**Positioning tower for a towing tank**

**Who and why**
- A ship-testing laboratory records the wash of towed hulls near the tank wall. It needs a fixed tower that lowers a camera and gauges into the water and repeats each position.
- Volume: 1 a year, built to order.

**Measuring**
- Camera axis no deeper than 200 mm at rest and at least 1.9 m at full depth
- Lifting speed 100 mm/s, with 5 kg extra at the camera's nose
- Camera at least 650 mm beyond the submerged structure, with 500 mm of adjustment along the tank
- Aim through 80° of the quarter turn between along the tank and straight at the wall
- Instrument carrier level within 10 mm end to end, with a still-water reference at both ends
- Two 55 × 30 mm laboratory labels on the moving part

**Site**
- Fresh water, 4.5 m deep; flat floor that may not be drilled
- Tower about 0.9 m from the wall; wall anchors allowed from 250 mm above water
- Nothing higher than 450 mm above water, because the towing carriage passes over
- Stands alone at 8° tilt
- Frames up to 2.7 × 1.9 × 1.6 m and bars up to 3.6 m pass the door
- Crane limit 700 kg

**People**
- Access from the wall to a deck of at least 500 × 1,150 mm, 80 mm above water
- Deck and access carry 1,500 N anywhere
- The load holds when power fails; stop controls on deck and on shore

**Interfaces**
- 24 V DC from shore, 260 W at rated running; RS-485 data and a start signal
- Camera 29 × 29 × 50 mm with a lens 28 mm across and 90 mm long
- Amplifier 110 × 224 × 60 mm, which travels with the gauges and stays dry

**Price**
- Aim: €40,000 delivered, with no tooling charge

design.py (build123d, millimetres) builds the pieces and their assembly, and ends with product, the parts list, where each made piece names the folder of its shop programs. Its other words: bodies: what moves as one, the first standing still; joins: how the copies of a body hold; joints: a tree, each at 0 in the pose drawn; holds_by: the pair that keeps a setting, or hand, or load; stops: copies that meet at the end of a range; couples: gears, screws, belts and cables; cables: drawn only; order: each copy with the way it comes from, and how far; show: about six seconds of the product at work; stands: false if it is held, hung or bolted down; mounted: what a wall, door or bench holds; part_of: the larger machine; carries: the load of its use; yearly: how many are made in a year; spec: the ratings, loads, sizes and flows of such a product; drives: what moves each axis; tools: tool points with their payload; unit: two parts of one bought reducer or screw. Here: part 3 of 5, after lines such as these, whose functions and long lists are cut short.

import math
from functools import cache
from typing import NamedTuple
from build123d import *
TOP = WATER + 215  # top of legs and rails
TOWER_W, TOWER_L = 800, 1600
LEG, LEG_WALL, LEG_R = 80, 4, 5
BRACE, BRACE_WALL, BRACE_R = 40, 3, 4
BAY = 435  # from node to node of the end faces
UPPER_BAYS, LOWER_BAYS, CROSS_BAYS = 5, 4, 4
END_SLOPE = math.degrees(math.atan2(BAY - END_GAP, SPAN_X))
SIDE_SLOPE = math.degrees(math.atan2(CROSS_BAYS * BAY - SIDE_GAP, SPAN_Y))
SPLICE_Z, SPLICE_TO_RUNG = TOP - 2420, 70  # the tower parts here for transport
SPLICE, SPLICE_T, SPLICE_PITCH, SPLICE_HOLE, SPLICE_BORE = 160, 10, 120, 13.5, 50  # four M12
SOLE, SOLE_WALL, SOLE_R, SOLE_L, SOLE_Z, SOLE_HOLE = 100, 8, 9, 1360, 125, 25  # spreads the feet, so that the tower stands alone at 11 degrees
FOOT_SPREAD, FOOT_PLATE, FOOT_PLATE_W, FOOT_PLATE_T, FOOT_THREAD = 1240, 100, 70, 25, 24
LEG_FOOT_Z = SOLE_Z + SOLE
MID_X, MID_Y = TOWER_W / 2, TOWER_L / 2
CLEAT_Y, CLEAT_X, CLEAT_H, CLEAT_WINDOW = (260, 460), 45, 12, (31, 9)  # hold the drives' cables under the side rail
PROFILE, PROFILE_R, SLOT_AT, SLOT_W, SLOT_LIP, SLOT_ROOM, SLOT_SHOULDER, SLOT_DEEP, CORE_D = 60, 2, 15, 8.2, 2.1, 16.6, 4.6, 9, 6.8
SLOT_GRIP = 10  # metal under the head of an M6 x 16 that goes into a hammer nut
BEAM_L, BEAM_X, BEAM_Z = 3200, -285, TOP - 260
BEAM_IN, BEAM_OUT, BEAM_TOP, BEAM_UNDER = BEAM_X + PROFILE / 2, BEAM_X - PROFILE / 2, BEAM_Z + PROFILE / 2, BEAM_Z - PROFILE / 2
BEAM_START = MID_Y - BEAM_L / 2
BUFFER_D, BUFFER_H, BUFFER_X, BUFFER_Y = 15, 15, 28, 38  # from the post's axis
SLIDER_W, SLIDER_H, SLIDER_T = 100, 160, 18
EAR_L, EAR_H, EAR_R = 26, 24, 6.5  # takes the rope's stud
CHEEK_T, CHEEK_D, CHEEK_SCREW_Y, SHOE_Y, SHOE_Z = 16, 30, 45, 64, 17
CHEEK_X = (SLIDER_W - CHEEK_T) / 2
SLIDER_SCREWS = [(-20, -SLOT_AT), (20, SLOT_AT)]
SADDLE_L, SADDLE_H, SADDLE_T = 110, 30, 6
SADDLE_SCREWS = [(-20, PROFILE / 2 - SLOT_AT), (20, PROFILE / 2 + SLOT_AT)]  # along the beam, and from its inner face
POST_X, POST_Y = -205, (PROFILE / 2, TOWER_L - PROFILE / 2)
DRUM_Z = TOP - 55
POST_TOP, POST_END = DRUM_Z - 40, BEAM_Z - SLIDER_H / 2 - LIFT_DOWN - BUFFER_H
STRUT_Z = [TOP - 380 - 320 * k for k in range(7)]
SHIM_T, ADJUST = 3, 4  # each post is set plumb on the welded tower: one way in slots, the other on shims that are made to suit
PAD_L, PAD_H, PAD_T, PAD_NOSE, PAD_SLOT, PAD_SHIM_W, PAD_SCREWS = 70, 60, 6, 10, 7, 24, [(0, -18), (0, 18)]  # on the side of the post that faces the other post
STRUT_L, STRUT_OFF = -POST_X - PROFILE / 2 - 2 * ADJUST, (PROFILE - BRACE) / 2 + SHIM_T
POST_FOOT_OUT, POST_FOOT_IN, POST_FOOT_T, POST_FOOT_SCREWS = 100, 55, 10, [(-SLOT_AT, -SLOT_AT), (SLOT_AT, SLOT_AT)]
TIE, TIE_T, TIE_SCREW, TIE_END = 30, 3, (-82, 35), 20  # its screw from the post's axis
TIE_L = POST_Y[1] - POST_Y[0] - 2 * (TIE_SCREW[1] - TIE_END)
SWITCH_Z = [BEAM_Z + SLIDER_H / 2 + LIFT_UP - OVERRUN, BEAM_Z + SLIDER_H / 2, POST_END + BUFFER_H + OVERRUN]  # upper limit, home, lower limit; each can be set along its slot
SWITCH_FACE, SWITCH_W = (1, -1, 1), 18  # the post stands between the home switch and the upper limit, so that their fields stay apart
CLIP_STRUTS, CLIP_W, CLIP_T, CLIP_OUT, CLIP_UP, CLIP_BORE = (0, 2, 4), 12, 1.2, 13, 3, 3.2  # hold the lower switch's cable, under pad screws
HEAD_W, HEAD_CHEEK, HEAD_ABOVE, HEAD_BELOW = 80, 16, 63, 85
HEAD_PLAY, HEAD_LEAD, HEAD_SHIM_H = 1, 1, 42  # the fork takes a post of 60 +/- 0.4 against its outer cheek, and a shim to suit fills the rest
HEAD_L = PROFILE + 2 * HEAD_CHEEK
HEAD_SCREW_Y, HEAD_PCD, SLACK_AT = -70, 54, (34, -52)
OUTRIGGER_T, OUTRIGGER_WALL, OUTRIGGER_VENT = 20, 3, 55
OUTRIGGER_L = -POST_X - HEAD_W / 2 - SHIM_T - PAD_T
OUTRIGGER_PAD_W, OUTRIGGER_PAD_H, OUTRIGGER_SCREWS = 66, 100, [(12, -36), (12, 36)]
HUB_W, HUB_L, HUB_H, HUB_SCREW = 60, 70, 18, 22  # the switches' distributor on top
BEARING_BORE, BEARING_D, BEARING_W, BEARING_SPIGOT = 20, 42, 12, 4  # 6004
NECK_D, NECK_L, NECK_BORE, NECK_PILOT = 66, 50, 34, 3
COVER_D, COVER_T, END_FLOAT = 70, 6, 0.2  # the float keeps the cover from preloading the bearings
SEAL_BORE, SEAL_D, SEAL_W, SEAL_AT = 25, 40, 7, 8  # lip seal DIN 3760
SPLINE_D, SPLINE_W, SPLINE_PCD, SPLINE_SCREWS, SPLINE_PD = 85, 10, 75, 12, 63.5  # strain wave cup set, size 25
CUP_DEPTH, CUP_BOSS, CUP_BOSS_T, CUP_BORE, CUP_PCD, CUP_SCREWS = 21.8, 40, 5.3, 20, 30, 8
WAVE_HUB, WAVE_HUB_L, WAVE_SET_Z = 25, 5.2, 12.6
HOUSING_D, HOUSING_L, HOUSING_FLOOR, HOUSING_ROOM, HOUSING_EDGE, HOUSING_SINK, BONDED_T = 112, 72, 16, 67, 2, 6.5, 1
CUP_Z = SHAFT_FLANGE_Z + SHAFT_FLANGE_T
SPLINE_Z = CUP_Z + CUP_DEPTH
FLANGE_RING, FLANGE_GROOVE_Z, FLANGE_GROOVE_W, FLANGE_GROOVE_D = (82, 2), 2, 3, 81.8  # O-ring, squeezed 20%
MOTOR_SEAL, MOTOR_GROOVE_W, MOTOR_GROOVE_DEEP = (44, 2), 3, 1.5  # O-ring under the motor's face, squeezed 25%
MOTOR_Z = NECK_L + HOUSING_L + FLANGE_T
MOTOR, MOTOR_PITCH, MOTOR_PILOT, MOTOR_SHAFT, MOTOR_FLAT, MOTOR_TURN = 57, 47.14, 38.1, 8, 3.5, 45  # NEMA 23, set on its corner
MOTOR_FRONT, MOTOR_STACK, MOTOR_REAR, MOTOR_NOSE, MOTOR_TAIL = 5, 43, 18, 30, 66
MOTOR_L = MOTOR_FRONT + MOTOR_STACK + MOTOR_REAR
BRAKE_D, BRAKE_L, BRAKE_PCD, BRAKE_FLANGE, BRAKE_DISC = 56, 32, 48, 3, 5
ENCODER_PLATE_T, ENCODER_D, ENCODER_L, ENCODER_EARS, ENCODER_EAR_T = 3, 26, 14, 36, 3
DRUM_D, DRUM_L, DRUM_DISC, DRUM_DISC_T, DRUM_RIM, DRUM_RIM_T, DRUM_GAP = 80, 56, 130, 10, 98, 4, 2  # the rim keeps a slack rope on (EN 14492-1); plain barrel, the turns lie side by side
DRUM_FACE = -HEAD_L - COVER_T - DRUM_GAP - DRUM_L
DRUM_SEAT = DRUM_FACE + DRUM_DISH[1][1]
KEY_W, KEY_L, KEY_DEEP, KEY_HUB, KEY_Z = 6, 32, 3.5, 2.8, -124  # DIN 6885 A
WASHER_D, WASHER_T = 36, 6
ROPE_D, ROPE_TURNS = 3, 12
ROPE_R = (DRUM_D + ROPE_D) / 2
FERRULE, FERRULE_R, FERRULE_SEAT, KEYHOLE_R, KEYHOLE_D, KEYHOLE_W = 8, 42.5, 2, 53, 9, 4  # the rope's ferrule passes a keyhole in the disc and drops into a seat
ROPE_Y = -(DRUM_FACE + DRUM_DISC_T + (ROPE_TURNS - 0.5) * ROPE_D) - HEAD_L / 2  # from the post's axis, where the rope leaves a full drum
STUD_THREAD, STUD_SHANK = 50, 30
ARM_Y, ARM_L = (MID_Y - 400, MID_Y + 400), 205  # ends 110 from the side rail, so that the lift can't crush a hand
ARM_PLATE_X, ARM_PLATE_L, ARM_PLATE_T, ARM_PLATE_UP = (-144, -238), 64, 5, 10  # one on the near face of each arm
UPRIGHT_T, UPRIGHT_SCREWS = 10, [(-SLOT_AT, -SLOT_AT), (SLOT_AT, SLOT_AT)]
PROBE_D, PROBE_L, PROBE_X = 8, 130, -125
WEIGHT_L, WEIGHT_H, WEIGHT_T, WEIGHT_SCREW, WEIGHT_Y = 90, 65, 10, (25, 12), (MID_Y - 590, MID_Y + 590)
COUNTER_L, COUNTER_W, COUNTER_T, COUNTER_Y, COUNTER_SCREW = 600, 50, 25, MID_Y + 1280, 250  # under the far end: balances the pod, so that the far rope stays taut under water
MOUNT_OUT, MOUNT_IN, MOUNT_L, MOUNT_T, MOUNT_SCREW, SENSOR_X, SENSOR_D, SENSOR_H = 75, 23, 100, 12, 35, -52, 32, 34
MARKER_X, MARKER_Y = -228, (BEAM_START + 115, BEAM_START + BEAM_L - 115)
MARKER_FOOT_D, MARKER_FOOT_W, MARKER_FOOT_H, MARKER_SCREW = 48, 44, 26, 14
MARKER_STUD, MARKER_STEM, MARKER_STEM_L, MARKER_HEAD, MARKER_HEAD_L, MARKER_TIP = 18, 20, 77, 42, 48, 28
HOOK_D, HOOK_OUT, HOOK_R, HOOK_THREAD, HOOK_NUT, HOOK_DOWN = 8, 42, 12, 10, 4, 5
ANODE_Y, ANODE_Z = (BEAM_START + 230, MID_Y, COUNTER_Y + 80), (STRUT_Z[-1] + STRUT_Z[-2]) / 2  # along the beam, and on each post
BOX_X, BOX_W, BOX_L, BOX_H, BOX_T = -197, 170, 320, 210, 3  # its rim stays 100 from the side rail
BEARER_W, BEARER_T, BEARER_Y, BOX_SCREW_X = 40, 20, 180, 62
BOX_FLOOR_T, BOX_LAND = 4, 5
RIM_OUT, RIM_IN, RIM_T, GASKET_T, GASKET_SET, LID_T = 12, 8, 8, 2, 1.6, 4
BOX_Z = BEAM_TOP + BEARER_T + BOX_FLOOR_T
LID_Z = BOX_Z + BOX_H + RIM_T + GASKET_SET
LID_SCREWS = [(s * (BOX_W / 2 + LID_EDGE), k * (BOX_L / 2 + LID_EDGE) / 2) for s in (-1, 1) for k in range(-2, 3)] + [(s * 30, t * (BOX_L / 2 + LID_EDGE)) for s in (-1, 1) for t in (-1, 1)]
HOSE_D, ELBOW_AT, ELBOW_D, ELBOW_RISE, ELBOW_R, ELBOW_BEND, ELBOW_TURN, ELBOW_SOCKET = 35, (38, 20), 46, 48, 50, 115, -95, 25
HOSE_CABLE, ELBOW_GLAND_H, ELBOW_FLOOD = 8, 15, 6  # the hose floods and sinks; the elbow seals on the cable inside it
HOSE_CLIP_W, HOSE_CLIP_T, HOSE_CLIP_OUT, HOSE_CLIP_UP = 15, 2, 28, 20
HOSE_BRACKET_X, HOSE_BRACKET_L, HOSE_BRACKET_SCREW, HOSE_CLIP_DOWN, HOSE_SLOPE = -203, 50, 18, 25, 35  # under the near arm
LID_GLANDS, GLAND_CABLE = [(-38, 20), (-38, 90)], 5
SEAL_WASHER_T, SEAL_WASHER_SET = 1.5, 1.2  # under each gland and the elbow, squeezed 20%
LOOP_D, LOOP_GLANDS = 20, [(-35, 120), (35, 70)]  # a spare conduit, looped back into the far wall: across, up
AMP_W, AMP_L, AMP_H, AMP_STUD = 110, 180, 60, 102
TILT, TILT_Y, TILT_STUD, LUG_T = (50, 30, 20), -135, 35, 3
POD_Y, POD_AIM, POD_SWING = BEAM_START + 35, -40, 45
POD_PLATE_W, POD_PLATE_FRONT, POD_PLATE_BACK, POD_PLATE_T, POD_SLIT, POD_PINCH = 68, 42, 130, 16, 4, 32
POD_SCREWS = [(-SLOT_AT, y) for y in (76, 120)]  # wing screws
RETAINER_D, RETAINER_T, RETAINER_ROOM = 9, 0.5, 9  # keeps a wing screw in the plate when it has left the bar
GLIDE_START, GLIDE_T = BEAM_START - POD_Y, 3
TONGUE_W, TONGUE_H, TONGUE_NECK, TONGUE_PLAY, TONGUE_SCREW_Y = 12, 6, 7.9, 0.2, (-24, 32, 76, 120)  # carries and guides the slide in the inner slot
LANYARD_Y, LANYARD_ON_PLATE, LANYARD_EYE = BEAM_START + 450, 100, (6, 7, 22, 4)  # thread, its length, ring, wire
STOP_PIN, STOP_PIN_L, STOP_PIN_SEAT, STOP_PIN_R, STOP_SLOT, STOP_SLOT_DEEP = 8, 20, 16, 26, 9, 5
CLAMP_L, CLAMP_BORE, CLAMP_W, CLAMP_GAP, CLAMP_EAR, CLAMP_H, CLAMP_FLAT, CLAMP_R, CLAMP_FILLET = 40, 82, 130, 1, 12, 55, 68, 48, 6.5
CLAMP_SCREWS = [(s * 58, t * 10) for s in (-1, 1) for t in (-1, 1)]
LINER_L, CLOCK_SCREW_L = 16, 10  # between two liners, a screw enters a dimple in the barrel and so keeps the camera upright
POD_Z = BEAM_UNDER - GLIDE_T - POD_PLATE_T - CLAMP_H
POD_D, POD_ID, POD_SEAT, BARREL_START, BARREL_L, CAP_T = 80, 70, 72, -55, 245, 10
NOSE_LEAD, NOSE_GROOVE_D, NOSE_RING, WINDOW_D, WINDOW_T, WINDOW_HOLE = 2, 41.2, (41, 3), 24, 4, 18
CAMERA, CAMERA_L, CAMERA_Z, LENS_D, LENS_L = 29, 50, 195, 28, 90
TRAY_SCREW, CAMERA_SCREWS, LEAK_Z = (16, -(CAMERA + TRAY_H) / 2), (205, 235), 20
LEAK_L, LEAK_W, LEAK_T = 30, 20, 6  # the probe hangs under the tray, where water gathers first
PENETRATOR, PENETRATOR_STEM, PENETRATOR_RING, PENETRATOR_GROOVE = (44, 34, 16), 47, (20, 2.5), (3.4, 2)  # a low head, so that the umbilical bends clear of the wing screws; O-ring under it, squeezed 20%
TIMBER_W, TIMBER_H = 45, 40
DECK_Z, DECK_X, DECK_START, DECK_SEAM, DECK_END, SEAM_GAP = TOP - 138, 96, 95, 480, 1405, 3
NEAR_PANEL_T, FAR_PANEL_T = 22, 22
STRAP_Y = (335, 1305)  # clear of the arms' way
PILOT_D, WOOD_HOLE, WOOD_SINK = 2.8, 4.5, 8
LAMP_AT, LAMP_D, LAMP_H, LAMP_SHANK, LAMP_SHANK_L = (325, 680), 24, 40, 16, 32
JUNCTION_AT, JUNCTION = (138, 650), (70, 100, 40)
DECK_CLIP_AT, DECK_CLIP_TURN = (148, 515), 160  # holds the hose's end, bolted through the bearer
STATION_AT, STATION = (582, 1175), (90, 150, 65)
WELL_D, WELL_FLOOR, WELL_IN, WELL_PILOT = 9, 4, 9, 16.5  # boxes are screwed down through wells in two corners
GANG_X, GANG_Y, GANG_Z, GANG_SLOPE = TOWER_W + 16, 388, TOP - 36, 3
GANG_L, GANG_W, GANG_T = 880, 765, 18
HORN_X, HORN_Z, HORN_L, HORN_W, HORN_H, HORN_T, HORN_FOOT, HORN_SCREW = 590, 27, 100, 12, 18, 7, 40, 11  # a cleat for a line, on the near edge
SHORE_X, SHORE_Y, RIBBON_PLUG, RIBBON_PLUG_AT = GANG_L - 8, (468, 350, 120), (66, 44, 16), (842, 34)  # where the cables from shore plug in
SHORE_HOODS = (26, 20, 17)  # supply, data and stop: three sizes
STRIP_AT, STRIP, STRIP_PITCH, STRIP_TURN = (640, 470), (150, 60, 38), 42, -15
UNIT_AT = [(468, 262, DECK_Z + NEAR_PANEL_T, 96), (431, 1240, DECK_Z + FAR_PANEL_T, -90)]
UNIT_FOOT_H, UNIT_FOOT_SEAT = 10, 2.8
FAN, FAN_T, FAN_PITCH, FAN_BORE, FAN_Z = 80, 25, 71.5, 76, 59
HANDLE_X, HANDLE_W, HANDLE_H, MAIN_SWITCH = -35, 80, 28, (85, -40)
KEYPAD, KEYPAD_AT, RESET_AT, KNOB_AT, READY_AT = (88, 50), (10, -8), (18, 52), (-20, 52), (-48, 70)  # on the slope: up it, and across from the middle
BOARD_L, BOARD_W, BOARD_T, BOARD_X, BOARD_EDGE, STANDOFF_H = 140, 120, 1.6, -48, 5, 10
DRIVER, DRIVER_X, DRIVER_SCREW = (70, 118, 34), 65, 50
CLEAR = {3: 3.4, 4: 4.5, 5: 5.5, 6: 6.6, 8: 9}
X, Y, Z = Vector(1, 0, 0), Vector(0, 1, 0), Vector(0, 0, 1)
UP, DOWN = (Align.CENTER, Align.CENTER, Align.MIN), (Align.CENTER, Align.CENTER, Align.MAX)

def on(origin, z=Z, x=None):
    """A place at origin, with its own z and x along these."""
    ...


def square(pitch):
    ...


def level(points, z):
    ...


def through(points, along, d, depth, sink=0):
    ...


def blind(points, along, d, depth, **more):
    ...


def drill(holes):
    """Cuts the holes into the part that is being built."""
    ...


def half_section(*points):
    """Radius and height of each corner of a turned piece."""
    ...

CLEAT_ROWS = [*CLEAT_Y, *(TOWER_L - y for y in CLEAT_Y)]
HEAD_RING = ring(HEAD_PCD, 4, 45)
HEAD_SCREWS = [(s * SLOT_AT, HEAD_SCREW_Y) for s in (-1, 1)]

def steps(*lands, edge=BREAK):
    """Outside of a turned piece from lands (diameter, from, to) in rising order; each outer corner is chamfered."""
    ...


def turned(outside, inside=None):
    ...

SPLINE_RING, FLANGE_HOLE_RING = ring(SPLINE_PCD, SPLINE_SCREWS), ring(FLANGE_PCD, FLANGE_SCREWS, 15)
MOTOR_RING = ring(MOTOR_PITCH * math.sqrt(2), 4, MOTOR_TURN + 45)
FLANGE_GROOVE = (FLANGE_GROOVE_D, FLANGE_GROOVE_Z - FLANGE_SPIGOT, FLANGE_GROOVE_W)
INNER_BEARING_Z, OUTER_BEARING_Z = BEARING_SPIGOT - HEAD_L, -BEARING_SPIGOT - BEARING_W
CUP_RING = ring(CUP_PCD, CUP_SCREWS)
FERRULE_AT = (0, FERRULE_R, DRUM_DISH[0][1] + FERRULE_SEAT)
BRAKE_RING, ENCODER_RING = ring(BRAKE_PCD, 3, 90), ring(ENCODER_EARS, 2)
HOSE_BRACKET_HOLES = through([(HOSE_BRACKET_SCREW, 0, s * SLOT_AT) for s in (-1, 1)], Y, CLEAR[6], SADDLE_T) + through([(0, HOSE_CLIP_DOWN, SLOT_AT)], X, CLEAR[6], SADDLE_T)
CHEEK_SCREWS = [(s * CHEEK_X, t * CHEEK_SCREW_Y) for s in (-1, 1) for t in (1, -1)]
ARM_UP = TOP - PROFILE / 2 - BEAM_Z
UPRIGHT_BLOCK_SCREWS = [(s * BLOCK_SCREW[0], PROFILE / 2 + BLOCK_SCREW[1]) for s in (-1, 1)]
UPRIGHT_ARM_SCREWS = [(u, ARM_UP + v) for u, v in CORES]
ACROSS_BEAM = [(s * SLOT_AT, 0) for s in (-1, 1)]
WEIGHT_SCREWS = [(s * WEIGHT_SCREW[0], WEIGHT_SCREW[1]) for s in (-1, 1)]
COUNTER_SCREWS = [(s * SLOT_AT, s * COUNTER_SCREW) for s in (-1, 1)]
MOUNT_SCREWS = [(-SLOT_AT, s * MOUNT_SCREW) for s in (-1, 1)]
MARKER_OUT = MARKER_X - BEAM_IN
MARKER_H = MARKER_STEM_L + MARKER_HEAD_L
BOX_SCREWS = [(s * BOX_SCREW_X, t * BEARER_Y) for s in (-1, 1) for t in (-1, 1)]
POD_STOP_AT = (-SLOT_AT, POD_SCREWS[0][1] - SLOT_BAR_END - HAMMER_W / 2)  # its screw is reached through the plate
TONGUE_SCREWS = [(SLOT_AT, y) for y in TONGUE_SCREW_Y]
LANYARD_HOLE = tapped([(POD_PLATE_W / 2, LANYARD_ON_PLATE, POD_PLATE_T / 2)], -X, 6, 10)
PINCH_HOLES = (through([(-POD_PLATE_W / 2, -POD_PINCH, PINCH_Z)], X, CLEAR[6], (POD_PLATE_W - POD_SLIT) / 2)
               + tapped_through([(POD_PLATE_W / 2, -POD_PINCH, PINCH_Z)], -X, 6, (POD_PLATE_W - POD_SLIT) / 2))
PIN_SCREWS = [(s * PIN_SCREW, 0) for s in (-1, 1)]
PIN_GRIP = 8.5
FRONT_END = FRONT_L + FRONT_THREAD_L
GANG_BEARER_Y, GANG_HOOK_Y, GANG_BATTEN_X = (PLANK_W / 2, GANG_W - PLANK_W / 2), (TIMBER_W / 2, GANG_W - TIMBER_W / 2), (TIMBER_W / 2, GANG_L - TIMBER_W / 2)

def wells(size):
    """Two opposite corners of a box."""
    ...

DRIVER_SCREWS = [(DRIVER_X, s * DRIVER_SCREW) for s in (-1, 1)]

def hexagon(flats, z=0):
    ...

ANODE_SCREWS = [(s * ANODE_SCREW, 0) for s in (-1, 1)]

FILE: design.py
@cache
def make_bearing_outer():
    with BuildPart() as part:
        revolve(turned(steps((BEARING_D, 0, BEARING_W), edge=0.3), [(13.8, 0), (13.8, BEARING_W)]), Axis.Z)
    return part.part


@cache
def make_shaft_seal(d):
    r, outer, w = SEAL_BORE / 2, d / 2, SEAL_W
    with BuildPart() as part:
        revolve(half_section((outer - 0.5, 0), (outer, 0.7), (outer, w - 0.7), (outer - 0.5, w), (outer - 2, w), (outer - 2, 2), (r + 2.1, 2), (r + 2.1, w - 0.4), (r + 1.6, w - 0.4), (r, 5), (r + 1.4, 2), (r + 1.5, 0)), Axis.Z)
    return part.part


@cache
def make_o_ring(bore, cord):
    with BuildPart() as part:
        Torus((bore + cord) / 2, cord / 2)
    return part.part


@cache
def make_key():
    with BuildPart() as part:
        with BuildSketch():
            SlotOverall(KEY_L, KEY_W)
        extrude(amount=KEY_W)
    return part.part


@cache
def make_circular_spline():
    with BuildPart() as part:
        revolve(turned(steps((SPLINE_D, 0, SPLINE_W), edge=0.8), [(0.501 * SPLINE_PD, 0), (0.501 * SPLINE_PD, SPLINE_W)]), Axis.Z)
        with Locations(*SPLINE_RING):
            Hole(CLEAR[4] / 2)
    return part.part


@cache
def make_flexspline():
    r, t, low, b = 0.4965 * SPLINE_PD, 0.76, -CUP_DEPTH, CUP_BOSS / 2
    with BuildPart() as part:
        revolve(half_section((CUP_BORE / 2, low), (b, low), (b, low + t / 2), (r - 4 * t, low + t / 2), (r - t / 2, low + 4 * t), (r - t / 2, -t), (r, 0), (r, SPLINE_W), (r - 1.5 * t, SPLINE_W),
                             (r - 1.5 * t, low + 4.5 * t), (r - 4.5 * t, low + 1.5 * t), (b, low + 1.5 * t), (b, low + CUP_BOSS_T), (CUP_BORE / 2, low + CUP_BOSS_T)), Axis.Z)
        with Locations(*CUP_RING):
            Hole(CLEAR[4] / 2)
    return part.part


@cache
def make_wave_generator():
    with BuildPart() as part:
        Cylinder(0.475 * SPLINE_PD, SPLINE_W - 0.3, align=UP)
        Cylinder(WAVE_HUB / 2, SPLINE_W + WAVE_HUB_L, align=UP)
        Hole(MOTOR_SHAFT / 2)
        with Locations(on((0, 0, WAVE_SET_Z), X)):
            Cylinder(2, WAVE_HUB, align=UP, mode=Mode.SUBTRACT)
    return part.part


def motor_section(z):
    """The body behind the flange, with room at its corners for the screws."""
    with BuildSketch(Plane.XY.offset(z)) as section:
        Rectangle(MOTOR, MOTOR)
        with Locations(*square(MOTOR)):
            RectangleRounded(19.5, 19.5, 4.8, mode=Mode.SUBTRACT)
    return section.sketch


@cache
def make_motor_front():
    with BuildPart() as part:
        Box(MOTOR, MOTOR, MOTOR_FRONT, align=UP)
        fillet(part.edges().filter_by(Axis.Z), 4)
        Cylinder(MOTOR_PILOT / 2, 1.6, align=DOWN)
        Hole(MOTOR_SHAFT / 2 + 0.1)
        with Locations(*square(MOTOR_PITCH)):
            Hole(2.6)
    return part.part


@cache
def make_motor_stator():
    with BuildPart() as part:
        extrude(motor_section(MOTOR_FRONT), MOTOR_STACK)
        Hole(14.5)
    return part.part


@cache
def make_motor_rear():
    with BuildPart() as part:
        extrude(motor_section(MOTOR_L), -MOTOR_REAR)
        Hole(MOTOR_SHAFT / 2 + 0.1)
        drill(blind(level(BRAKE_RING, MOTOR_L), -Z, 3, 7))
    return part.part


@cache
def make_motor_rotor():
    """With a flat in front for the wave generator and a key behind for the brake."""
    with BuildPart() as part:
        with Locations((0, 0, -MOTOR_NOSE)):
            Cylinder(MOTOR_SHAFT / 2, MOTOR_NOSE + MOTOR_L + MOTOR_TAIL, align=UP)
        with Locations((MOTOR_FLAT, 0, -MOTOR_NOSE)):
            Box(2, MOTOR_SHAFT, 20, align=(Align.MIN, Align.CENTER, Align.MIN), mode=Mode.SUBTRACT)
        with Locations((0, 0, MOTOR_FRONT + 0.5)):
            Cylinder(14, MOTOR_STACK - 1, align=UP)
        with Locations((0, 0, MOTOR_L + BRAKE_FLANGE + 1)):
            Box(MOTOR_SHAFT / 2 + 0.8, 2, 8, align=(Align.MIN, Align.CENTER, Align.MIN))
    return part.part


@cache
def make_brake_body():
    with BuildPart() as part:
        Cylinder(BRAKE_D / 2, BRAKE_L, align=UP)
        with Locations((0, 0, BRAKE_FLANGE)):
            Cylinder(BRAKE_D / 2, BRAKE_DISC, align=UP, mode=Mode.SUBTRACT)
        with Locations(*BRAKE_RING):
            Cylinder(2.75, BRAKE_L, align=UP)
            Hole(1.6)
        Hole(7.5)
    return part.part


@cache
def make_brake_disc():
    with BuildPart() as part:
        with Locations((0, 0, BRAKE_FLANGE + 0.3)):
            Cylinder(20, BRAKE_DISC - 0.6, align=UP)
            Cylinder(7, 10, align=UP)
        Hole(MOTOR_SHAFT / 2)
        Box(MOTOR_SHAFT / 2 + 1, 2, BRAKE_L, align=(Align.MIN, Align.CENTER, Align.MIN), mode=Mode.SUBTRACT)
    return part.part


@cache
def make_encoder_case():
    with BuildPart() as part:
        with BuildSketch():
            SlotCenterToCenter(ENCODER_EARS, 9)
        extrude(amount=ENCODER_EAR_T)
        Cylinder(ENCODER_D / 2, ENCODER_L, align=UP)
        Cylinder(ENCODER_D / 2 - 2, ENCODER_L - 2, align=UP, mode=Mode.SUBTRACT)
        Hole(MOTOR_SHAFT / 2 + 0.3)
        with Locations(*ENCODER_RING):
            Hole(CLEAR[3] / 2)
    return part.part


@cache
def make_encoder_disc():
    with BuildPart() as part:
        with Locations((0, 0, 2)):
            Cylinder(ENCODER_D / 2 - 2.5, 1, align=UP)
            Cylinder(6, 9, align=UP)
        Hole(MOTOR_SHAFT / 2)
    return part.part


@cache
def make_rope_coil():
    """The turns on a full drum, and the dead end with its ferrule; in the drum's coordinates."""
    with BuildPart() as part:
        with BuildSketch(Plane.XZ):
            with Locations(*[(ROPE_R, DRUM_DISC_T + (k + 0.5) * ROPE_D) for k in range(ROPE_TURNS)]):
                Circle(ROPE_D / 2 - 0.01)
            with Locations((DRUM_D / 2, DRUM_DISC_T)):
                Rectangle(ROPE_D * 0.6, ROPE_TURNS * ROPE_D, align=Align.MIN)
        revolve(axis=Axis.Z)
        with Locations(FERRULE_AT):
            Cylinder(ROPE_D / 2, DRUM_DISC_T - FERRULE_AT[2] + 1, align=UP)
            Cylinder(FERRULE / 2, FERRULE, align=DOWN)
    return part.part


@cache
def make_rope_stud():
    with BuildPart() as part:
        Cylinder(3, STUD_THREAD, align=DOWN)
        Cylinder(3, STUD_SHANK, align=UP)
        chamfer(part.edges().group_by(Axis.Z)[-1], 1)
    return part.part


@cache
def make_level_probe():
    with BuildPart() as part:
        extrude(hexagon(13), 10)
        Cylinder(PROBE_D / 2, PROBE_L, align=UP)
        Cylinder(3, 7, align=DOWN)
    return part.part


@cache
def make_depth_sensor():
    with BuildPart() as part:
        Cylinder(SENSOR_D / 2, SENSOR_H, align=UP)
        fillet(part.edges().group_by(Axis.Z)[-1], 8)
        Cylinder(6, MOUNT_T, align=DOWN)
    return part.part


@cache
def make_marker_tip():
    with BuildPart() as part:
        Cylinder(3, 12, align=DOWN)
        revolve(half_section((0, 0), (5, 0), (5, MARKER_TIP - 12), (12, MARKER_TIP - 12), (12, MARKER_TIP - 7), (4, MARKER_TIP - 6), (3, MARKER_TIP + 6), (0, MARKER_TIP + 6)), Axis.Z)
    return part.part


@cache
def make_gland(d, flats, high, cable):
    with BuildPart() as part:
        extrude(hexagon(flats), high / 4)
        Cylinder(flats / 2 - 1, high, align=UP)
        fillet(part.edges().group_by(Axis.Z)[-1], (flats - cable) / 4 - 1)
        Cylinder(d / 2, 10, align=DOWN)
        Hole(cable / 2)
    return part.part


ELBOW_END = Pos(ELBOW_R, 0, ELBOW_RISE) * Rot(0, ELBOW_BEND, 0) * Pos(-ELBOW_R, 0)


@cache
def make_hose_elbow():
    with BuildPart() as part:
        extrude(hexagon(55), 9)
        Cylinder(25, 12, align=DOWN)
        Cylinder(ELBOW_D / 2, ELBOW_RISE, align=UP)
        Hole(HOSE_CABLE / 2)
        drill(blind([(0, 0, ELBOW_RISE)], -Z, HOSE_D + 1, ELBOW_RISE - ELBOW_GLAND_H) + through([(0, ELBOW_D / 2, ELBOW_GLAND_H + ELBOW_FLOOD)], -Y, ELBOW_FLOOD, ELBOW_D))
        with BuildSketch(Plane.XY.offset(ELBOW_RISE)):
            Circle(ELBOW_D / 2)
            Circle(HOSE_D / 2 + 0.5, mode=Mode.SUBTRACT)
        revolve(axis=Axis((ELBOW_R, 0, ELBOW_RISE), Y), revolution_arc=ELBOW_BEND)
        with Locations(ELBOW_END):
            Cylinder(ELBOW_D / 2, ELBOW_SOCKET, align=UP)
            Cylinder(HOSE_D / 2, ELBOW_SOCKET, align=UP, mode=Mode.SUBTRACT)
    return part.part


@cache
def make_amplifier():
    with BuildPart() as part:
        Box(AMP_W, AMP_L, AMP_H, align=UP)
        fillet(part.edges().filter_by(Axis.Y).group_by(Axis.Z)[-1], 4)
        Box(AMP_W, 2 * AMP_STUD + 20, LUG_T, align=UP)
        with Locations((0, AMP_STUD), (0, -AMP_STUD)):
            Hole(3.4)
    return part.part


TILT_STUDS = [(s * TILT_STUD, 0) for s in (-1, 1)]


@cache
def make_tilt_sensor():
    with BuildPart() as part:
        Box(*TILT, align=UP)
        Box(2 * TILT_STUD + 16, TILT[1], LUG_T, align=UP)
        with Locations(*TILT_STUDS):
            Hole(3.4)
    return part.part


@cache
def make_weld_stud():
    with BuildPart() as part:
        Cylinder(3.25, 1, align=UP)
        Cylinder(2.5, 12, align=UP)
    return part.part


@cache
def make_stop_pin():
    with BuildPart() as part:
        revolve(turned(steps((STOP_PIN, 0, STOP_PIN_L))), Axis.Z)
    return part.part


@cache
def make_clamp_liner():
    with BuildPart() as part:
        Cylinder(CLAMP_BORE / 2 + 0.1, LINER_L)
        Hole(POD_D / 2 - 0.3)
    return part.part


@cache
def make_penetrator():
    """A potted head that turns the flat umbilical upward."""
    with BuildPart() as part:
        Box(*PENETRATOR, align=UP)
        fillet(part.edges().filter_by(Axis.Z).group_by(Axis.Y)[0], 15)
        Cylinder((sum(PENETRATOR_RING) + PENETRATOR_GROOVE[0]) / 2, PENETRATOR_GROOVE[1], align=UP, mode=Mode.SUBTRACT)
        Cylinder((sum(PENETRATOR_RING) - PENETRATOR_GROOVE[0]) / 2, PENETRATOR_GROOVE[1], align=UP)
        Cylinder(8, PENETRATOR_STEM, align=DOWN)
    return part.part


@cache
def make_window():
    with BuildPart() as part:
        Cylinder(WINDOW_D / 2, WINDOW_T, align=UP)
    return part.part


@cache
def make_camera():
    with BuildPart() as part:
        Box(CAMERA, CAMERA, CAMERA_L, align=UP)
        fillet(part.edges().filter_by(Axis.Z), 2)
        Cylinder(LENS_D / 2, CAMERA_L + LENS_L, align=UP)
        drill(blind([(0, -CAMERA / 2, z - CAMERA_Z) for z in CAMERA_SCREWS], Y, 3, 6))
    return part.part


@cache
def make_leak_probe():
    """Its electrodes lie on the face that looks away from the tray."""
    with BuildPart() as part:
        Box(LEAK_L, LEAK_W, LEAK_T, align=UP)
        Hole(1.5)
    return part.part

@cache
def make_deck_lamp():
    with BuildPart() as part:
        Cylinder(LAMP_D / 2, LAMP_H, align=UP)
        fillet(part.edges().group_by(Axis.Z)[-1], 5)
        Cylinder(LAMP_SHANK / 2, LAMP_SHANK_L, align=DOWN)
    return part.part


def well_holes(size):
    return blind(level(wells(size), size[2]), -Z, WELL_D, size[2] - WELL_FLOOR) + through(level(wells(size), WELL_FLOOR), -Z, WOOD_HOLE, WELL_FLOOR, WOOD_SINK)


JUNCTION_SEAT = on((0, -JUNCTION[1] / 2, JUNCTION[2] / 2), -Y, X)


@cache
def make_junction():
    with BuildPart() as part:
        Box(*JUNCTION, align=UP)
        fillet(part.edges().filter_by(Axis.Z), 6)
        drill(well_holes(JUNCTION) + blind([JUNCTION_SEAT.position], Y, 16, 12))
    return part.part


@cache
def make_station_case():
    with BuildPart() as part:
        Box(*STATION, align=UP)
        fillet(part.edges().filter_by(Axis.Y), 4)
        drill(blind([(0, -STATION[1] / 2, STATION[2] / 2)], Y, 22, 12) + well_holes(STATION))
    return part.part


@cache
def make_station_button():
    with BuildPart() as part:
        revolve(half_section((0, -12), (11, -12), (11, 0), (14.5, 0), (14.5, 8), (18, 10), (18, 17), (12, 21), (0, 22)), Axis.Z)
    return part.part


STRIP_SEATS = [on((k * STRIP_PITCH, -STRIP[1] / 2, STRIP[2] / 2), -Y) for k in (-1, 0, 1)]


@cache
def make_distributor():
    with BuildPart() as part:
        Box(*STRIP, align=UP)
        fillet(part.edges().filter_by(Axis.Z), 6)
        with Locations(*STRIP_SEATS):
            Cylinder(6, 9, align=DOWN, mode=Mode.SUBTRACT)
        drill(well_holes(STRIP))
    return part.part


SOCKET_FACE, PLUG_L = 4, 40


@cache
def make_socket():
    """M12 panel socket, M16 x 1.5 in the panel."""
    with BuildPart() as part:
        extrude(hexagon(19), SOCKET_FACE)
        Cylinder(8, 15, align=DOWN)
        drill(blind([(0, 0, SOCKET_FACE)], -Z, 12, 9))
    return part.part


@cache
def make_plug():
    with BuildPart() as part:
        revolve(half_section((0, -8), (6, -8), (6, 0), (10, 0), (10, 12), (9, 13), (9, PLUG_L - 10), (5.5, PLUG_L), (0, PLUG_L)), Axis.Z)
    return part.part


@cache
def make_shore_plug(hood):
    """A square hood, which lies flat on the gangway."""
    with BuildPart() as part:
        Box(hood, hood, PLUG_L - 12, align=UP)
        fillet(part.edges().filter_by(Axis.Z), 3)
        with Locations((0, 0, PLUG_L - 12)):
            Cone(8, 6, 12, align=UP)
    return part.part


@cache
def make_umbilical_plug():
    with BuildPart() as part:
        Box(*RIBBON_PLUG, align=UP)
        fillet(part.edges().filter_by(Axis.Y), 3)
        drill(well_holes(RIBBON_PLUG))
    return part.part


@cache
def make_panel_part(head, high, barrel, behind):
    """A button, knob or lamp on a threaded barrel."""
    with BuildPart() as part:
        Cylinder(head / 2, high, align=UP)
        fillet(part.edges().group_by(Axis.Z)[-1], min(head, high) / 4)
        Cylinder(barrel / 2, behind, align=DOWN)
    return part.part


@cache
def make_keypad():
    with BuildPart() as part:
        Box(KEYPAD[1], KEYPAD[0], 1.5, align=UP)
        fillet(part.edges().filter_by(Axis.Z), 3)
        with GridLocations(15, 16, 3, 5):
            Cylinder(4.5, 4, align=UP)
    return part.part


@cache
def make_handle():
    with BuildPart() as part:
        with BuildLine(Plane.YZ):
            FilletPolyline((-HANDLE_W / 2, 0), (-HANDLE_W / 2, HANDLE_H), (HANDLE_W / 2, HANDLE_H), (HANDLE_W / 2, 0), radius=12)
        with BuildSketch():
            with Locations((0, -HANDLE_W / 2)):
                Circle(5)
        sweep()
        drill(blind([(0, s * HANDLE_W / 2, 0) for s in (-1, 1)], Z, 4, 10))
    return part.part


@cache
def make_fan():
    with BuildPart() as part:
        Box(FAN, FAN, FAN_T, align=UP)
        fillet(part.edges().filter_by(Axis.Z), 4)
        Hole(FAN_BORE / 2)
        Cylinder(17, FAN_T, align=UP)
        for turn in (0, 90):
            Box(FAN - 2, 4, 3, rotation=(0, 0, turn), align=UP)
        with Locations((0, 0, 14)), PolarLocations(26, 7):
            Box(21, 20, 1.2, rotation=(40, 0, 0))
        with Locations(*square(FAN_PITCH)):
            Hole(2.15)
    return part.part


@cache
def make_unit_foot():
    with BuildPart() as part:
        revolve(half_section((2.15, 0), (10, 0), (8.5, -UNIT_FOOT_H), (4.5, -UNIT_FOOT_H), (4.5, -UNIT_FOOT_SEAT), (2.15, -UNIT_FOOT_SEAT)), Axis.Z)
    return part.part


@cache
def make_standoff():
    with BuildPart() as part:
        extrude(hexagon(5.5), STANDOFF_H)
        Hole(1.5)
    return part.part


@cache
def make_servo_driver():
    with BuildPart() as part:
        Box(*DRIVER, align=UP)
        with Locations((0, 0, DRIVER[2])), GridLocations(0, 10, 1, 9):
            Box(DRIVER[0], 6, 10, align=DOWN, mode=Mode.SUBTRACT)
        drill(blind([(0, y, 0) for _, y in DRIVER_SCREWS], Z, 4, 8))
    return part.part


# ---------------------------------------------------------------- where each copy stands

def each(frames, *places):
    return [frame * place for frame in frames for place in places]


def spots(points, z=0, way=Z):
    return [on((x, y, z), way, X) for x, y in points]


def lifted(seats, by):
    return each(seats, Pos(0, 0, by))


LEG_X, LEG_Y = (LEG / 2, TOWER_W - LEG / 2), (LEG / 2, TOWER_L - LEG / 2)
LEGS = [Pos(x, y) for x in LEG_X for y in LEG_Y]
FEET = [Pos(MID_X + s * FOOT_SPREAD / 2, y) for s in (-1, 1) for y in LEG_Y]
CLEATS = [on((CLEAT_X, y, TOP - LEG), -Z, -X) for y in CLEAT_ROWS]
UPPER_NODE, LOWER_NODE = TOP - LEG, SPLICE_Z - SPLICE_TO_RUNG - BRACE / 2
END_BAYS = [UPPER_NODE - (k + 0.5) * BAY for k in range(UPPER_BAYS)] + [LOWER_NODE - (k + 0.5) * BAY for k in range(LOWER_BAYS)]
END_RUNG_Z = [SPLICE_Z + SPLICE_TO_RUNG, SPLICE_Z - SPLICE_TO_RUNG, LOWER_NODE - LOWER_BAYS * BAY - BRACE / 2]
SIDE_RUNG_Z = [UPPER_NODE - CROSS_BAYS * BAY - BRACE / 2, *END_RUNG_Z]
INWARD = (1, -1)  # from each post toward the tower's middle, along y
POSTS = list(zip(POST_Y, INWARD))
PADS = [on((POST_X + SLOT_AT, y + s * PROFILE / 2, z), Y * s, X) for y, s in POSTS for z in STRUT_Z]
OUTRIGGER_PADS = [on((POST_X + HEAD_W / 2, y + s * (OUTRIGGER_PAD_W - PROFILE) / 2, TOP - OUTRIGGER_PAD_H / 2), X, Y * s) for y, s in POSTS]
POST_FEET = [on((POST_X, y, POST_END - POST_FOOT_T * (s > 0)), Z * s, X) for y, s in POSTS]
DRIVES = [on((POST_X, y - s * HEAD_L / 2, DRUM_Z), Y * -s, X * s) for y, s in POSTS]
MOTORS = each(DRIVES, Pos(0, 0, MOTOR_Z) * Rot(0, 0, MOTOR_TURN))
WAVES = each(DRIVES, Pos(0, 0, SPLINE_Z) * Rot(0, 0, MOTOR_TURN))
ENCODERS = lifted(MOTORS, MOTOR_L + BRAKE_L + ENCODER_PLATE_T)
HUBS = [Pos(POST_X, y, DRUM_Z + HEAD_ABOVE) for y in POST_Y]
SLIDERS = [on((BEAM_IN, y, BEAM_Z), X, Y * s) for y, s in POSTS]
GUIDE_SHOES, FLOAT_SHOES = ([on((s * (CHEEK_X - CHEEK_T / 2), t * SHOE_Y, SLIDER_T + SHOE_Z), X * -s, Y) for s in (-1, 1) for t in rows] for rows in ((0,), (-1, 1)))
ROPE_ENDS = [Pos(POST_X - ROPE_R, y + s * ROPE_Y, BEAM_Z) for y, s in POSTS]
UPRIGHTS = [on((BEAM_OUT, y, BEAM_Z), -X, -Y) for y in ARM_Y]
ARM_PLATES = [on((x, y - PROFILE / 2, BEAM_Z + ARM_UP - SLOT_AT + ARM_PLATE_UP), -Y, X) for x, y in zip(ARM_PLATE_X, ARM_Y)]
HOSE_BRACKET = on((HOSE_BRACKET_X, ARM_Y[0], TOP - PROFILE), -Y, -X)
ARM_CLIP = HOSE_BRACKET * on(HOSE_BRACKET_HOLES[-1].at, -X, Y) * Rot(0, 0, HOSE_SLOPE)
BEAM_ANODES = [on((BEAM_IN, y, BEAM_Z - SLOT_AT), X, Y) for y in ANODE_Y]
POST_ANODES = [on((POST_X + PROFILE / 2, y + s * SLOT_AT, ANODE_Z), X, Z) for y, s in POSTS]
WEIGHTS = [on((BEAM_OUT, y, BEAM_Z - SLOT_AT - WEIGHT_SCREW[1]), -X, -Y) for y in WEIGHT_Y]
MARKERS = [Pos(BEAM_IN, y, BEAM_Z + SLOT_AT) for y in MARKER_Y]
BOX = Pos(BOX_X, MID_Y, BOX_Z)
TILT_PLACE = BOX * Pos(0, TILT_Y)
LID = Pos(BOX_X, MID_Y, LID_Z + LID_T)
ELBOW = LID * Pos(*ELBOW_AT, SEAL_WASHER_SET) * Rot(0, 0, ELBOW_TURN)
LID_SEATS = each([LID], *spots(LID_GLANDS, SEAL_WASHER_SET))
LOOP_SEATS = [BOX * on((x, BOX_L / 2 + SEAL_WASHER_SET, z), Y) for x, z in LOOP_GLANDS]
UNDER_GLAND = -(SEAL_WASHER_T + SEAL_WASHER_SET) / 2
POD_PLATE = Pos(BEAM_X, POD_Y, BEAM_UNDER - GLIDE_T - POD_PLATE_T)
POD = on((BEAM_X, POD_Y, POD_Z), X.rotate(Axis.Z, POD_AIM), Y.rotate(Axis.Z, POD_AIM))
POD_TAIL = POD * on((0, 0, BARREL_START - CAP_T), -Z, -X)
POD_FRONT_Z = BARREL_START + BARREL_L
NOSE_Z = POD_FRONT_Z + FRONT_END
STRAPS = ([Pos(x, y, TOP) * Rot(0, 0, turn) for x, turn in zip(LEG_X, (0, 180)) for y in STRAP_Y]
          + [Pos(DECK_X + TIMBER_W / 2, y, TOP) * Rot(0, 0, turn) for y, turn in zip(LEG_Y, (90, -90))])
GANGWAY = Pos(GANG_X, GANG_Y, GANG_Z) * Rot(0, -GANG_SLOPE, 0)
GANG_TOP = TIMBER_H + GANG_T
WALL_BRACKETS = [Pos((GANGWAY * Pos(GANG_L, y)).position) for y in GANG_HOOK_Y]
HORN = GANGWAY * on((HORN_X, 0, HORN_Z), -Y, X)
SHORE_PLUGS = [GANGWAY * on((SHORE_X, y, GANG_TOP + hood / 2), -X) for y, hood in zip(SHORE_Y, SHORE_HOODS)]
STRIP_PLACE = GANGWAY * Pos(*STRIP_AT, GANG_TOP) * Rot(0, 0, STRIP_TURN)
FAR_DECK = DECK_Z + FAR_PANEL_T
DECK_CLIP = Pos(*DECK_CLIP_AT, FAR_DECK) * Rot(0, 0, DECK_CLIP_TURN)
UNITS = [Pos(x, y, z + UNIT_FOOT_H) * Rot(0, 0, turn) for x, y, z, turn in UNIT_AT]

# Seats on the profiles: z out of the face, x along the slot
PAD_SEATS = each(PADS, *[Pos(*p) * Rot(0, 0, 90) for p in PAD_SCREWS])
CLIPPED = [2 * (k * len(STRUT_Z) + row) + (s < 0) for k, s in enumerate(INWARD) for row in CLIP_STRUTS]  # the pad seats with a clip
HEAD_SEATS = [on((POST_X + x, y + t * PROFILE / 2, DRUM_Z + z), Y * t, Z) for y in POST_Y for t in (-1, 1) for x, z in HEAD_SCREWS]
LIMIT_SEATS = [on((POST_X + SLOT_AT, y + s * t * PROFILE / 2, z), Y * (s * t), Z) for y, s in POSTS for z, t in zip(SWITCH_Z, SWITCH_FACE)]
POST_ANODE_SEATS, BEAM_ANODE_SEATS = (each(anodes, *spots(ANODE_SCREWS)) for anodes in (POST_ANODES, BEAM_ANODES))
SLIDER_SEATS = each(SLIDERS, *spots(SLIDER_SCREWS))
SADDLE_SEATS = [on((BEAM_IN - out, y + along, BEAM_TOP), Z, Y) for y in POST_Y for along, out in SADDLE_SCREWS]
UPRIGHT_SEATS = each(UPRIGHTS, *spots(UPRIGHT_SCREWS))
WEIGHT_SEATS = each(WEIGHTS, *spots(WEIGHT_SCREWS))
BLOCK_SEATS = [on((BEAM_X + x, y, BEAM_TOP), Z, Y) for y in ARM_Y for x, _ in ACROSS_BEAM]
BEARER_SEATS = [on((BEAM_X + x, MID_Y + s * BEARER_Y, BEAM_TOP), Z, Y) for s in (-1, 1) for x, _ in ACROSS_BEAM]
COUNTER_SEATS = [on((BEAM_X + x, COUNTER_Y + y, BEAM_UNDER), -Z, Y) for x, y in COUNTER_SCREWS]
MOUNT_SEATS = [on((BEAM_X + x, MID_Y + y, BEAM_TOP), Z, Y) for x, y in MOUNT_SCREWS]
MARKER_SEATS = each(MARKERS, *[on((0, s * MARKER_SCREW, 0), X, Y) for s in (-1, 1)])
POD_STOP_SEAT = on((BEAM_X + POD_STOP_AT[0], POD_Y + POD_STOP_AT[1], BEAM_UNDER), -Z, Y)
LANYARD_SEAT = on((BEAM_IN, LANYARD_Y, BEAM_Z - SLOT_AT), X, Y)
ARM_PLATE_SEATS = each(ARM_PLATES, Pos(0, -ARM_PLATE_UP))
HOSE_BRACKET_SEATS = [HOSE_BRACKET * on(h.at, Y, X) for h in HOSE_BRACKET_HOLES[:-1]]
PROBE_SEAT = on((PROBE_X, ARM_Y[0] + SLOT_AT, TOP - PROFILE), -Z, X)

AT = {
    "Lower leg": lifted(LEGS, LEG_FOOT_Z),
    "Upper leg": lifted(LEGS, SPLICE_Z + SPLICE_T),
    "End rail": [Pos(MID_X, y, TOP - LEG / 2) * Rot(0, 0, turn) for y, turn in zip(LEG_Y, (0, 180))],
    "Side rail": [Pos(x, MID_Y, TOP - LEG / 2) * Rot(0, 0, 90) * Rot(-90, 0, 0) for x in LEG_X],
    "End diagonal": [Pos(MID_X, y, z) * Rot(0, 0, 180 * k) * Rot(90, 0, END_SLOPE) for k, z in enumerate(END_BAYS) for y in LEG_Y],
    "Side diagonal": [Pos(x + s * BRACE / 2, MID_Y, z - CROSS_BAYS * BAY / 2) * Rot(0, 0, 90 * s) * Rot(90, 0, SIDE_SLOPE) for z in (UPPER_NODE, LOWER_NODE) for x in LEG_X for s in (-1, 1)],
    "End rung": [Pos(MID_X, y, z) * Rot(90, 0, 0) for z in END_RUNG_Z for y in LEG_Y],
    "Side rung": [Pos(x, MID_Y, z) * Rot(0, 0, 90) * Rot(90, 0, 0) for z in SIDE_RUNG_Z for x in LEG_X],
    "Splice plate": lifted(LEGS, SPLICE_Z) + lifted(LEGS, SPLICE_Z - SPLICE_T),
    "Splice bolt": each(LEGS, *spots(square(SPLICE_PITCH), SPLICE_Z + SPLICE_T)),
    "Splice nut": each(LEGS, *spots(square(SPLICE_PITCH), SPLICE_Z - SPLICE_T, -Z)),
    "Sole": [Pos(MID_X, y, SOLE_Z + SOLE / 2) for y in LEG_Y],
    "Foot plate": lifted(FEET, SOLE_Z - FOOT_PLATE_T),
    "Levelling foot": FEET,
    "Foot nut": each(FEET, on((0, 0, SOLE_Z - FOOT_PLATE_T), -Z)),
    "Cable cleat": CLEATS,
    "Cleat screw": lifted(CLEATS, CLEAT_H),
    "Strut": [Pos(-STRUT_L / 2, y + s * STRUT_OFF, z) * Rot(90, 0, 0) for y, s in POSTS for z in STRUT_Z],
    "Strut pad": lifted(PADS, SHIM_T),
    "Outrigger": [Pos(-OUTRIGGER_L, y + s * (OUTRIGGER_T - PROFILE) / 2, TOP - LEG / 2) for y, s in POSTS],
    "Outrigger pad": lifted(OUTRIGGER_PADS, SHIM_T),

    "Guide post": [Pos(POST_X, y, POST_END) for y in POST_Y],
    "Post nut": lifted(PAD_SEATS + HEAD_SEATS + LIMIT_SEATS + POST_ANODE_SEATS, -SLOT_LIP),
    "Pad shim": PADS,
    "Cable clip": [PAD_SEATS[k] * Pos(0, 0, SHIM_T + PAD_T) * Rot(0, 0, -90) for k in CLIPPED],
    "Pad screw": [seat * Pos(0, 0, SHIM_T + PAD_T + CLIP_T * (k in CLIPPED)) for k, seat in enumerate(PAD_SEATS)],
    "Post foot": POST_FEET,
    "Post foot screw": [on((POST_X + x, y + s * v, POST_END - POST_FOOT_T), -Z) for y, s in POSTS for x, v in POST_FOOT_SCREWS],
    "Bottom tie": [on((POST_X + TIE_SCREW[0] - TIE / 2, MID_Y - TIE_L / 2, POST_END - POST_FOOT_T), Y, X)],
    "Tie screw": [on((POST_X + TIE_SCREW[0], y + s * TIE_SCREW[1], POST_END - POST_FOOT_T - TIE_T), -Z) for y, s in POSTS],
    "Buffer": [on((POST_X - BUFFER_X, y + s * BUFFER_Y, z), way) for z, way in ((POST_END, Z), (DRUM_Z - HEAD_BELOW, -Z)) for y, s in POSTS],
    "Limit switch": [on(seat.position, Plane(seat).z_dir, -X) for seat in LIMIT_SEATS],
    "Limit screw": lifted(LIMIT_SEATS, SLOT_GRIP),
    "Post anode": POST_ANODES,
    "Post anode screw": lifted(POST_ANODE_SEATS, SLOT_GRIP),

    "Head block": DRIVES,
    "Head shim": each(DRIVES, Pos(0, POST_TOP - DRUM_Z - HEAD_SHIM_H / 2, -HEAD_CHEEK - PROFILE - HEAD_PLAY)),
    "Head screw": lifted(HEAD_SEATS, SLOT_GRIP),
    "Outrigger shim": OUTRIGGER_PADS,
    "Outrigger screw": each(OUTRIGGER_PADS, *spots(OUTRIGGER_SCREWS, -HEAD_W, -Z)),
    "Outrigger nut": each(OUTRIGGER_PADS, *spots(OUTRIGGER_SCREWS, SHIM_T + PAD_T)),
    "Switch hub": HUBS,
    "Hub screw": each(HUBS, *spots([(0, HUB_SCREW), (0, -HUB_SCREW)], HUB_H - 6)),
    "Slack switch": [drive * on((-s * SLACK_AT[0], SLACK_AT[1], -HEAD_L), -Z) for drive, s in zip(DRIVES, INWARD)],
    "Bearing outer ring": each(DRIVES, Pos(0, 0, OUTER_BEARING_Z), Pos(0, 0, INNER_BEARING_Z)),
    "Bearing inner ring": each(DRIVES, Pos(0, 0, OUTER_BEARING_Z), Pos(0, 0, INNER_BEARING_Z)),
    "Bearing spacer": lifted(DRIVES, INNER_BEARING_Z + BEARING_W),
    "Bearing cover": each(DRIVES, on((0, 0, -HEAD_L), -Z, X)),
    "Cover seal": each(DRIVES, on((0, 0, SEAL_W - COVER_T - HEAD_L), -Z, X)),
    "Cover screw": each(DRIVES, *spots(HEAD_RING, -HEAD_L - COVER_T, -Z)),
    "Gear neck": DRIVES,
    "Gear housing": lifted(DRIVES, NECK_L),
    "Neck seal": each(DRIVES, *spots(HEAD_RING, NECK_L + HOUSING_FLOOR - HOUSING_SINK)),
    "Neck screw": each(DRIVES, *spots(HEAD_RING, NECK_L + HOUSING_FLOOR - HOUSING_SINK + BONDED_T)),
    "Shaft seal": lifted(DRIVES, NECK_L + SEAL_AT),
    "Drum shaft": DRIVES,
    "Flexspline": lifted(DRIVES, SPLINE_Z),
    "Flexspline screw": each(DRIVES, *spots(CUP_RING, CUP_Z + CUP_BOSS_T)),
    "Circular spline": lifted(DRIVES, SPLINE_Z),
    "Spline screw": each(DRIVES, *spots(SPLINE_RING, SPLINE_Z + SPLINE_W)),
    "Wave generator": WAVES,
    "Wave set screw": each(WAVES, on((MOTOR_FLAT + 8, 0, WAVE_SET_Z), X)),
    "Motor flange": lifted(DRIVES, NECK_L + HOUSING_L),
    "Flange O-ring": lifted(DRIVES, NECK_L + HOUSING_L + FLANGE_GROOVE[1] + FLANGE_GROOVE_W / 2),
    "Flange screw": each(DRIVES, *spots(FLANGE_HOLE_RING, MOTOR_Z)),
    "Motor O-ring": lifted(DRIVES, MOTOR_Z - MOTOR_GROOVE_DEEP / 2),
    "Motor front": MOTORS,
    "Motor stator": MOTORS,
    "Motor rear": MOTORS,
    "Motor rotor": MOTORS,
    "Motor screw": each(DRIVES, *spots(MOTOR_RING, MOTOR_Z + MOTOR_FRONT)),
    "Brake body": lifted(MOTORS, MOTOR_L),
    "Brake disc": lifted(MOTORS, MOTOR_L),
    "Encoder plate": lifted(MOTORS, MOTOR_L + BRAKE_L),
    "Brake screw": each(ENCODERS, *spots(BRAKE_RING)),
    "Encoder case": ENCODERS,
    "Encoder disc": ENCODERS,
    "Encoder screw": each(ENCODERS, *spots(ENCODER_RING, ENCODER_EAR_T)),
    "Drum spacer": lifted(DRIVES, DRUM_FACE + DRUM_L),
    "Drum key": each(DRIVES, on((BEARING_BORE / 2 - KEY_DEEP, 0, KEY_Z), X, Z)),
    "Drum": lifted(DRIVES, DRUM_FACE),
    "End washer": each(DRIVES, on((0, 0, DRUM_SEAT), -Z)),
    "End screw": each(DRIVES, on((0, 0, DRUM_SEAT - WASHER_T), -Z)),
    "Rope coil": lifted(DRIVES, DRUM_FACE),

    "Beam": [on((BEAM_X, BEAM_START, BEAM_Z), Y, X)],
    "Beam nut": lifted(SLIDER_SEATS + SADDLE_SEATS + UPRIGHT_SEATS + WEIGHT_SEATS + COUNTER_SEATS + BLOCK_SEATS + BEARER_SEATS + MOUNT_SEATS + MARKER_SEATS + BEAM_ANODE_SEATS + [LANYARD_SEAT], -SLOT_LIP),
    "Slider plate": SLIDERS,
    "Slider screw": lifted(SLIDER_SEATS, SLOT_GRIP),
    "Saddle": [on((BEAM_IN, y, BEAM_TOP), Y, -X) for y in POST_Y],
    "Saddle screw": lifted(SADDLE_SEATS, SADDLE_T),
    "Slider cheek": each(SLIDERS, *[Pos(s * CHEEK_X, 0, SLIDER_T) for s in (-1, 1)]),
    "Cheek screw": [on((BEAM_IN - SADDLE_T * (z > 0), y + x, BEAM_Z + z), -X) for y in POST_Y for x, z in CHEEK_SCREWS],
    "Guide shoe": each(SLIDERS[:1], *GUIDE_SHOES),
    "Float shoe": each(SLIDERS, *FLOAT_SHOES),
    "Rope stud": lifted(ROPE_ENDS, STUD_THREAD / 2),
    "Stud nut": each(ROPE_ENDS, Pos(0, 0, EAR_H / 2), on((0, 0, -EAR_H / 2), -Z, X)),
    "Corner block": [Pos(BEAM_X, y, BEAM_TOP) for y in ARM_Y],
    "Block screw": lifted(BLOCK_SEATS, SLOT_GRIP),
    "Upright": UPRIGHTS,
    "Upright screw": lifted(UPRIGHT_SEATS, UPRIGHT_T),
    "Brace screw": each(UPRIGHTS, *spots(UPRIGHT_BLOCK_SCREWS, UPRIGHT_T)),
    "Arm": [on((BEAM_OUT, y, BEAM_Z + ARM_UP), X, Y) for y in ARM_Y],
    "Arm screw": each(UPRIGHTS, *spots(UPRIGHT_ARM_SCREWS, UPRIGHT_T)),
    "Probe nut": lifted([PROBE_SEAT], -SLOT_LIP),
    "Level probe": [PROBE_SEAT],
    "Arm nut": lifted(HOSE_BRACKET_SEATS + ARM_PLATE_SEATS, -SLOT_LIP),
    "Arm plate": ARM_PLATES,
    "Arm plate screw": lifted(ARM_PLATE_SEATS, ARM_PLATE_T),
    "Hose bracket": [HOSE_BRACKET],
    "Hose bracket screw": lifted(HOSE_BRACKET_SEATS, SADDLE_T),
    "Arm clip": [ARM_CLIP],
    "Arm clip screw": lifted([ARM_CLIP], HOSE_CLIP_T),
    "Arm clip nut": [ARM_CLIP * on((0, 0, -SADDLE_T), -Z)],
    "Trim weight": WEIGHTS,
    "Weight screw": lifted(WEIGHT_SEATS, WEIGHT_T),
    "Counterweight": [Pos(BEAM_X, COUNTER_Y, BEAM_UNDER)],
    "Counterweight screw": lifted(COUNTER_SEATS, SLOT_GRIP),
    "Sensor mount": [Pos(BEAM_X, MID_Y, BEAM_TOP)],
    "Mount screw": lifted(MOUNT_SEATS, MOUNT_T),
    "Depth sensor": [Pos(BEAM_X + SENSOR_X, MID_Y, BEAM_TOP + MOUNT_T)],
    "Marker foot": MARKERS,
    "Marker screw": lifted(MARKER_SEATS, SLOT_GRIP),
    "Marker post": each(MARKERS, Pos(MARKER_OUT, 0, MARKER_FOOT_H / 2)),
    "Marker tip": each(MARKERS, Pos(MARKER_OUT, 0, MARKER_FOOT_H / 2 + MARKER_H)),
    "Gauge hook": each(MARKERS, Pos(MARKER_FOOT_D, 0, -HOOK_DOWN)),
    "Hook nut": each(MARKERS, on((MARKER_FOOT_D, 0, -HOOK_DOWN), X)),
    "Beam anode": BEAM_ANODES,
    "Beam anode screw": lifted(BEAM_ANODE_SEATS, SLOT_GRIP),
    "Beam eye": [LANYARD_SEAT],

    "Box bearer": [Pos(BEAM_X, MID_Y + s * BEARER_Y, BEAM_TOP) for s in (-1, 1)],
    "Bearer screw": lifted(BEARER_SEATS, SLOT_GRIP),
    "Box floor": lifted([BOX], -BOX_FLOOR_T),
    "Box screw": each([BOX], *spots(BOX_SCREWS)),
    "Box wall": [BOX * Rot(90, 0, 0)],
    "Box side": [BOX * on((BOX_W / 2 - BOX_T, 0, 0), X, Y)],
    "Box rim": lifted([BOX], BOX_H),
    "Box gasket": lifted([BOX], BOX_H + RIM_T - (GASKET_T - GASKET_SET) / 2),
    "Box lid": lifted([LID], -LID_T),
    "Lid screw": each([LID], *spots(LID_SCREWS)),
    "Weld stud": each([BOX], *spots([(0, AMP_STUD), (0, -AMP_STUD)])) + each([TILT_PLACE], *spots(TILT_STUDS)),
    "Amplifier": [BOX],
    "Amplifier nut": each([BOX], *spots([(0, AMP_STUD), (0, -AMP_STUD)], LUG_T)),
    "Tilt sensor": [TILT_PLACE],
    "Tilt sensor nut": each([TILT_PLACE], *spots(TILT_STUDS, LUG_T)),
    "Hose elbow": [ELBOW],
    "Elbow seal": lifted([ELBOW], UNDER_GLAND),
    "Elbow nut": [ELBOW * on((0, 0, -SEAL_WASHER_SET - LID_T), -Z)],
    "Lid gland": LID_SEATS,
    "Lid gland seal": lifted(LID_SEATS, UNDER_GLAND),
    "Lid gland nut": each(LID_SEATS, on((0, 0, -SEAL_WASHER_SET - LID_T), -Z)),
    "Loop gland": LOOP_SEATS,
    "Loop gland seal": lifted(LOOP_SEATS, UNDER_GLAND),
    "Loop gland nut": each(LOOP_SEATS, on((0, 0, -SEAL_WASHER_SET - BOX_T), -Z)),

    "Stop nut": lifted([POD_STOP_SEAT], -SLOT_LIP),
    "Stop screw": lifted([POD_STOP_SEAT], 8 - SLOT_DEEP),
    "Slot bar": [POD_PLATE * on((*POD_SCREWS[0], POD_PLATE_T + GLIDE_T + SLOT_LIP), -Z, Y)],
    "Pod plate": [POD_PLATE],
    "Pod glide": lifted([POD_PLATE], POD_PLATE_T),
    "Pod tongue": [POD_PLATE * Pos(SLOT_AT, 0, POD_PLATE_T + GLIDE_T)],
    "Tongue screw": each([POD_PLATE], *spots(TONGUE_SCREWS, POD_PLATE_T + GLIDE_T + TONGUE_H)),
    "Pod eye": [POD_PLATE * on(LANYARD_HOLE[0].at, X, Y)],
    "Pod plate screw": each([POD_PLATE], *spots(POD_SCREWS, 0, -Z)),

    "Screw retainer": each([POD_PLATE], *spots(POD_SCREWS, POD_PLATE_T - 2 * RETAINER_T)),
    "Pinch screw": [POD_PLATE * on(PINCH_HOLES[0].at, -X, Y)],
    "Swivel pin": [POD_PLATE * Rot(0, 0, POD_AIM)],
    "Swivel screw": each([POD_PLATE * Rot(0, 0, POD_AIM)], *spots(PIN_SCREWS, PIN_GRIP)),
    "Stop pin": [POD * on((STOP_PIN_R, CLAMP_H - STOP_PIN_SEAT, 0), Y)],
    "Clamp top": [POD],
    "Clamp cap": [POD],
    "Clamp liner": each([POD], *[Pos(0, 0, s * (CLAMP_L - LINER_L) / 2) for s in (-1, 1)]),
    "Clamp screw": [POD * on((x, -CLAMP_GAP - CLAMP_EAR, z), -Y) for x, z in CLAMP_SCREWS],
    "Clock screw": [POD * on((0, -CLAMP_R, 0), -Y)],
    "Pod barrel": lifted([POD], BARREL_START),
    "Pod rear cap": lifted([POD], BARREL_START),
    "Pod front": lifted([POD], POD_FRONT_Z),
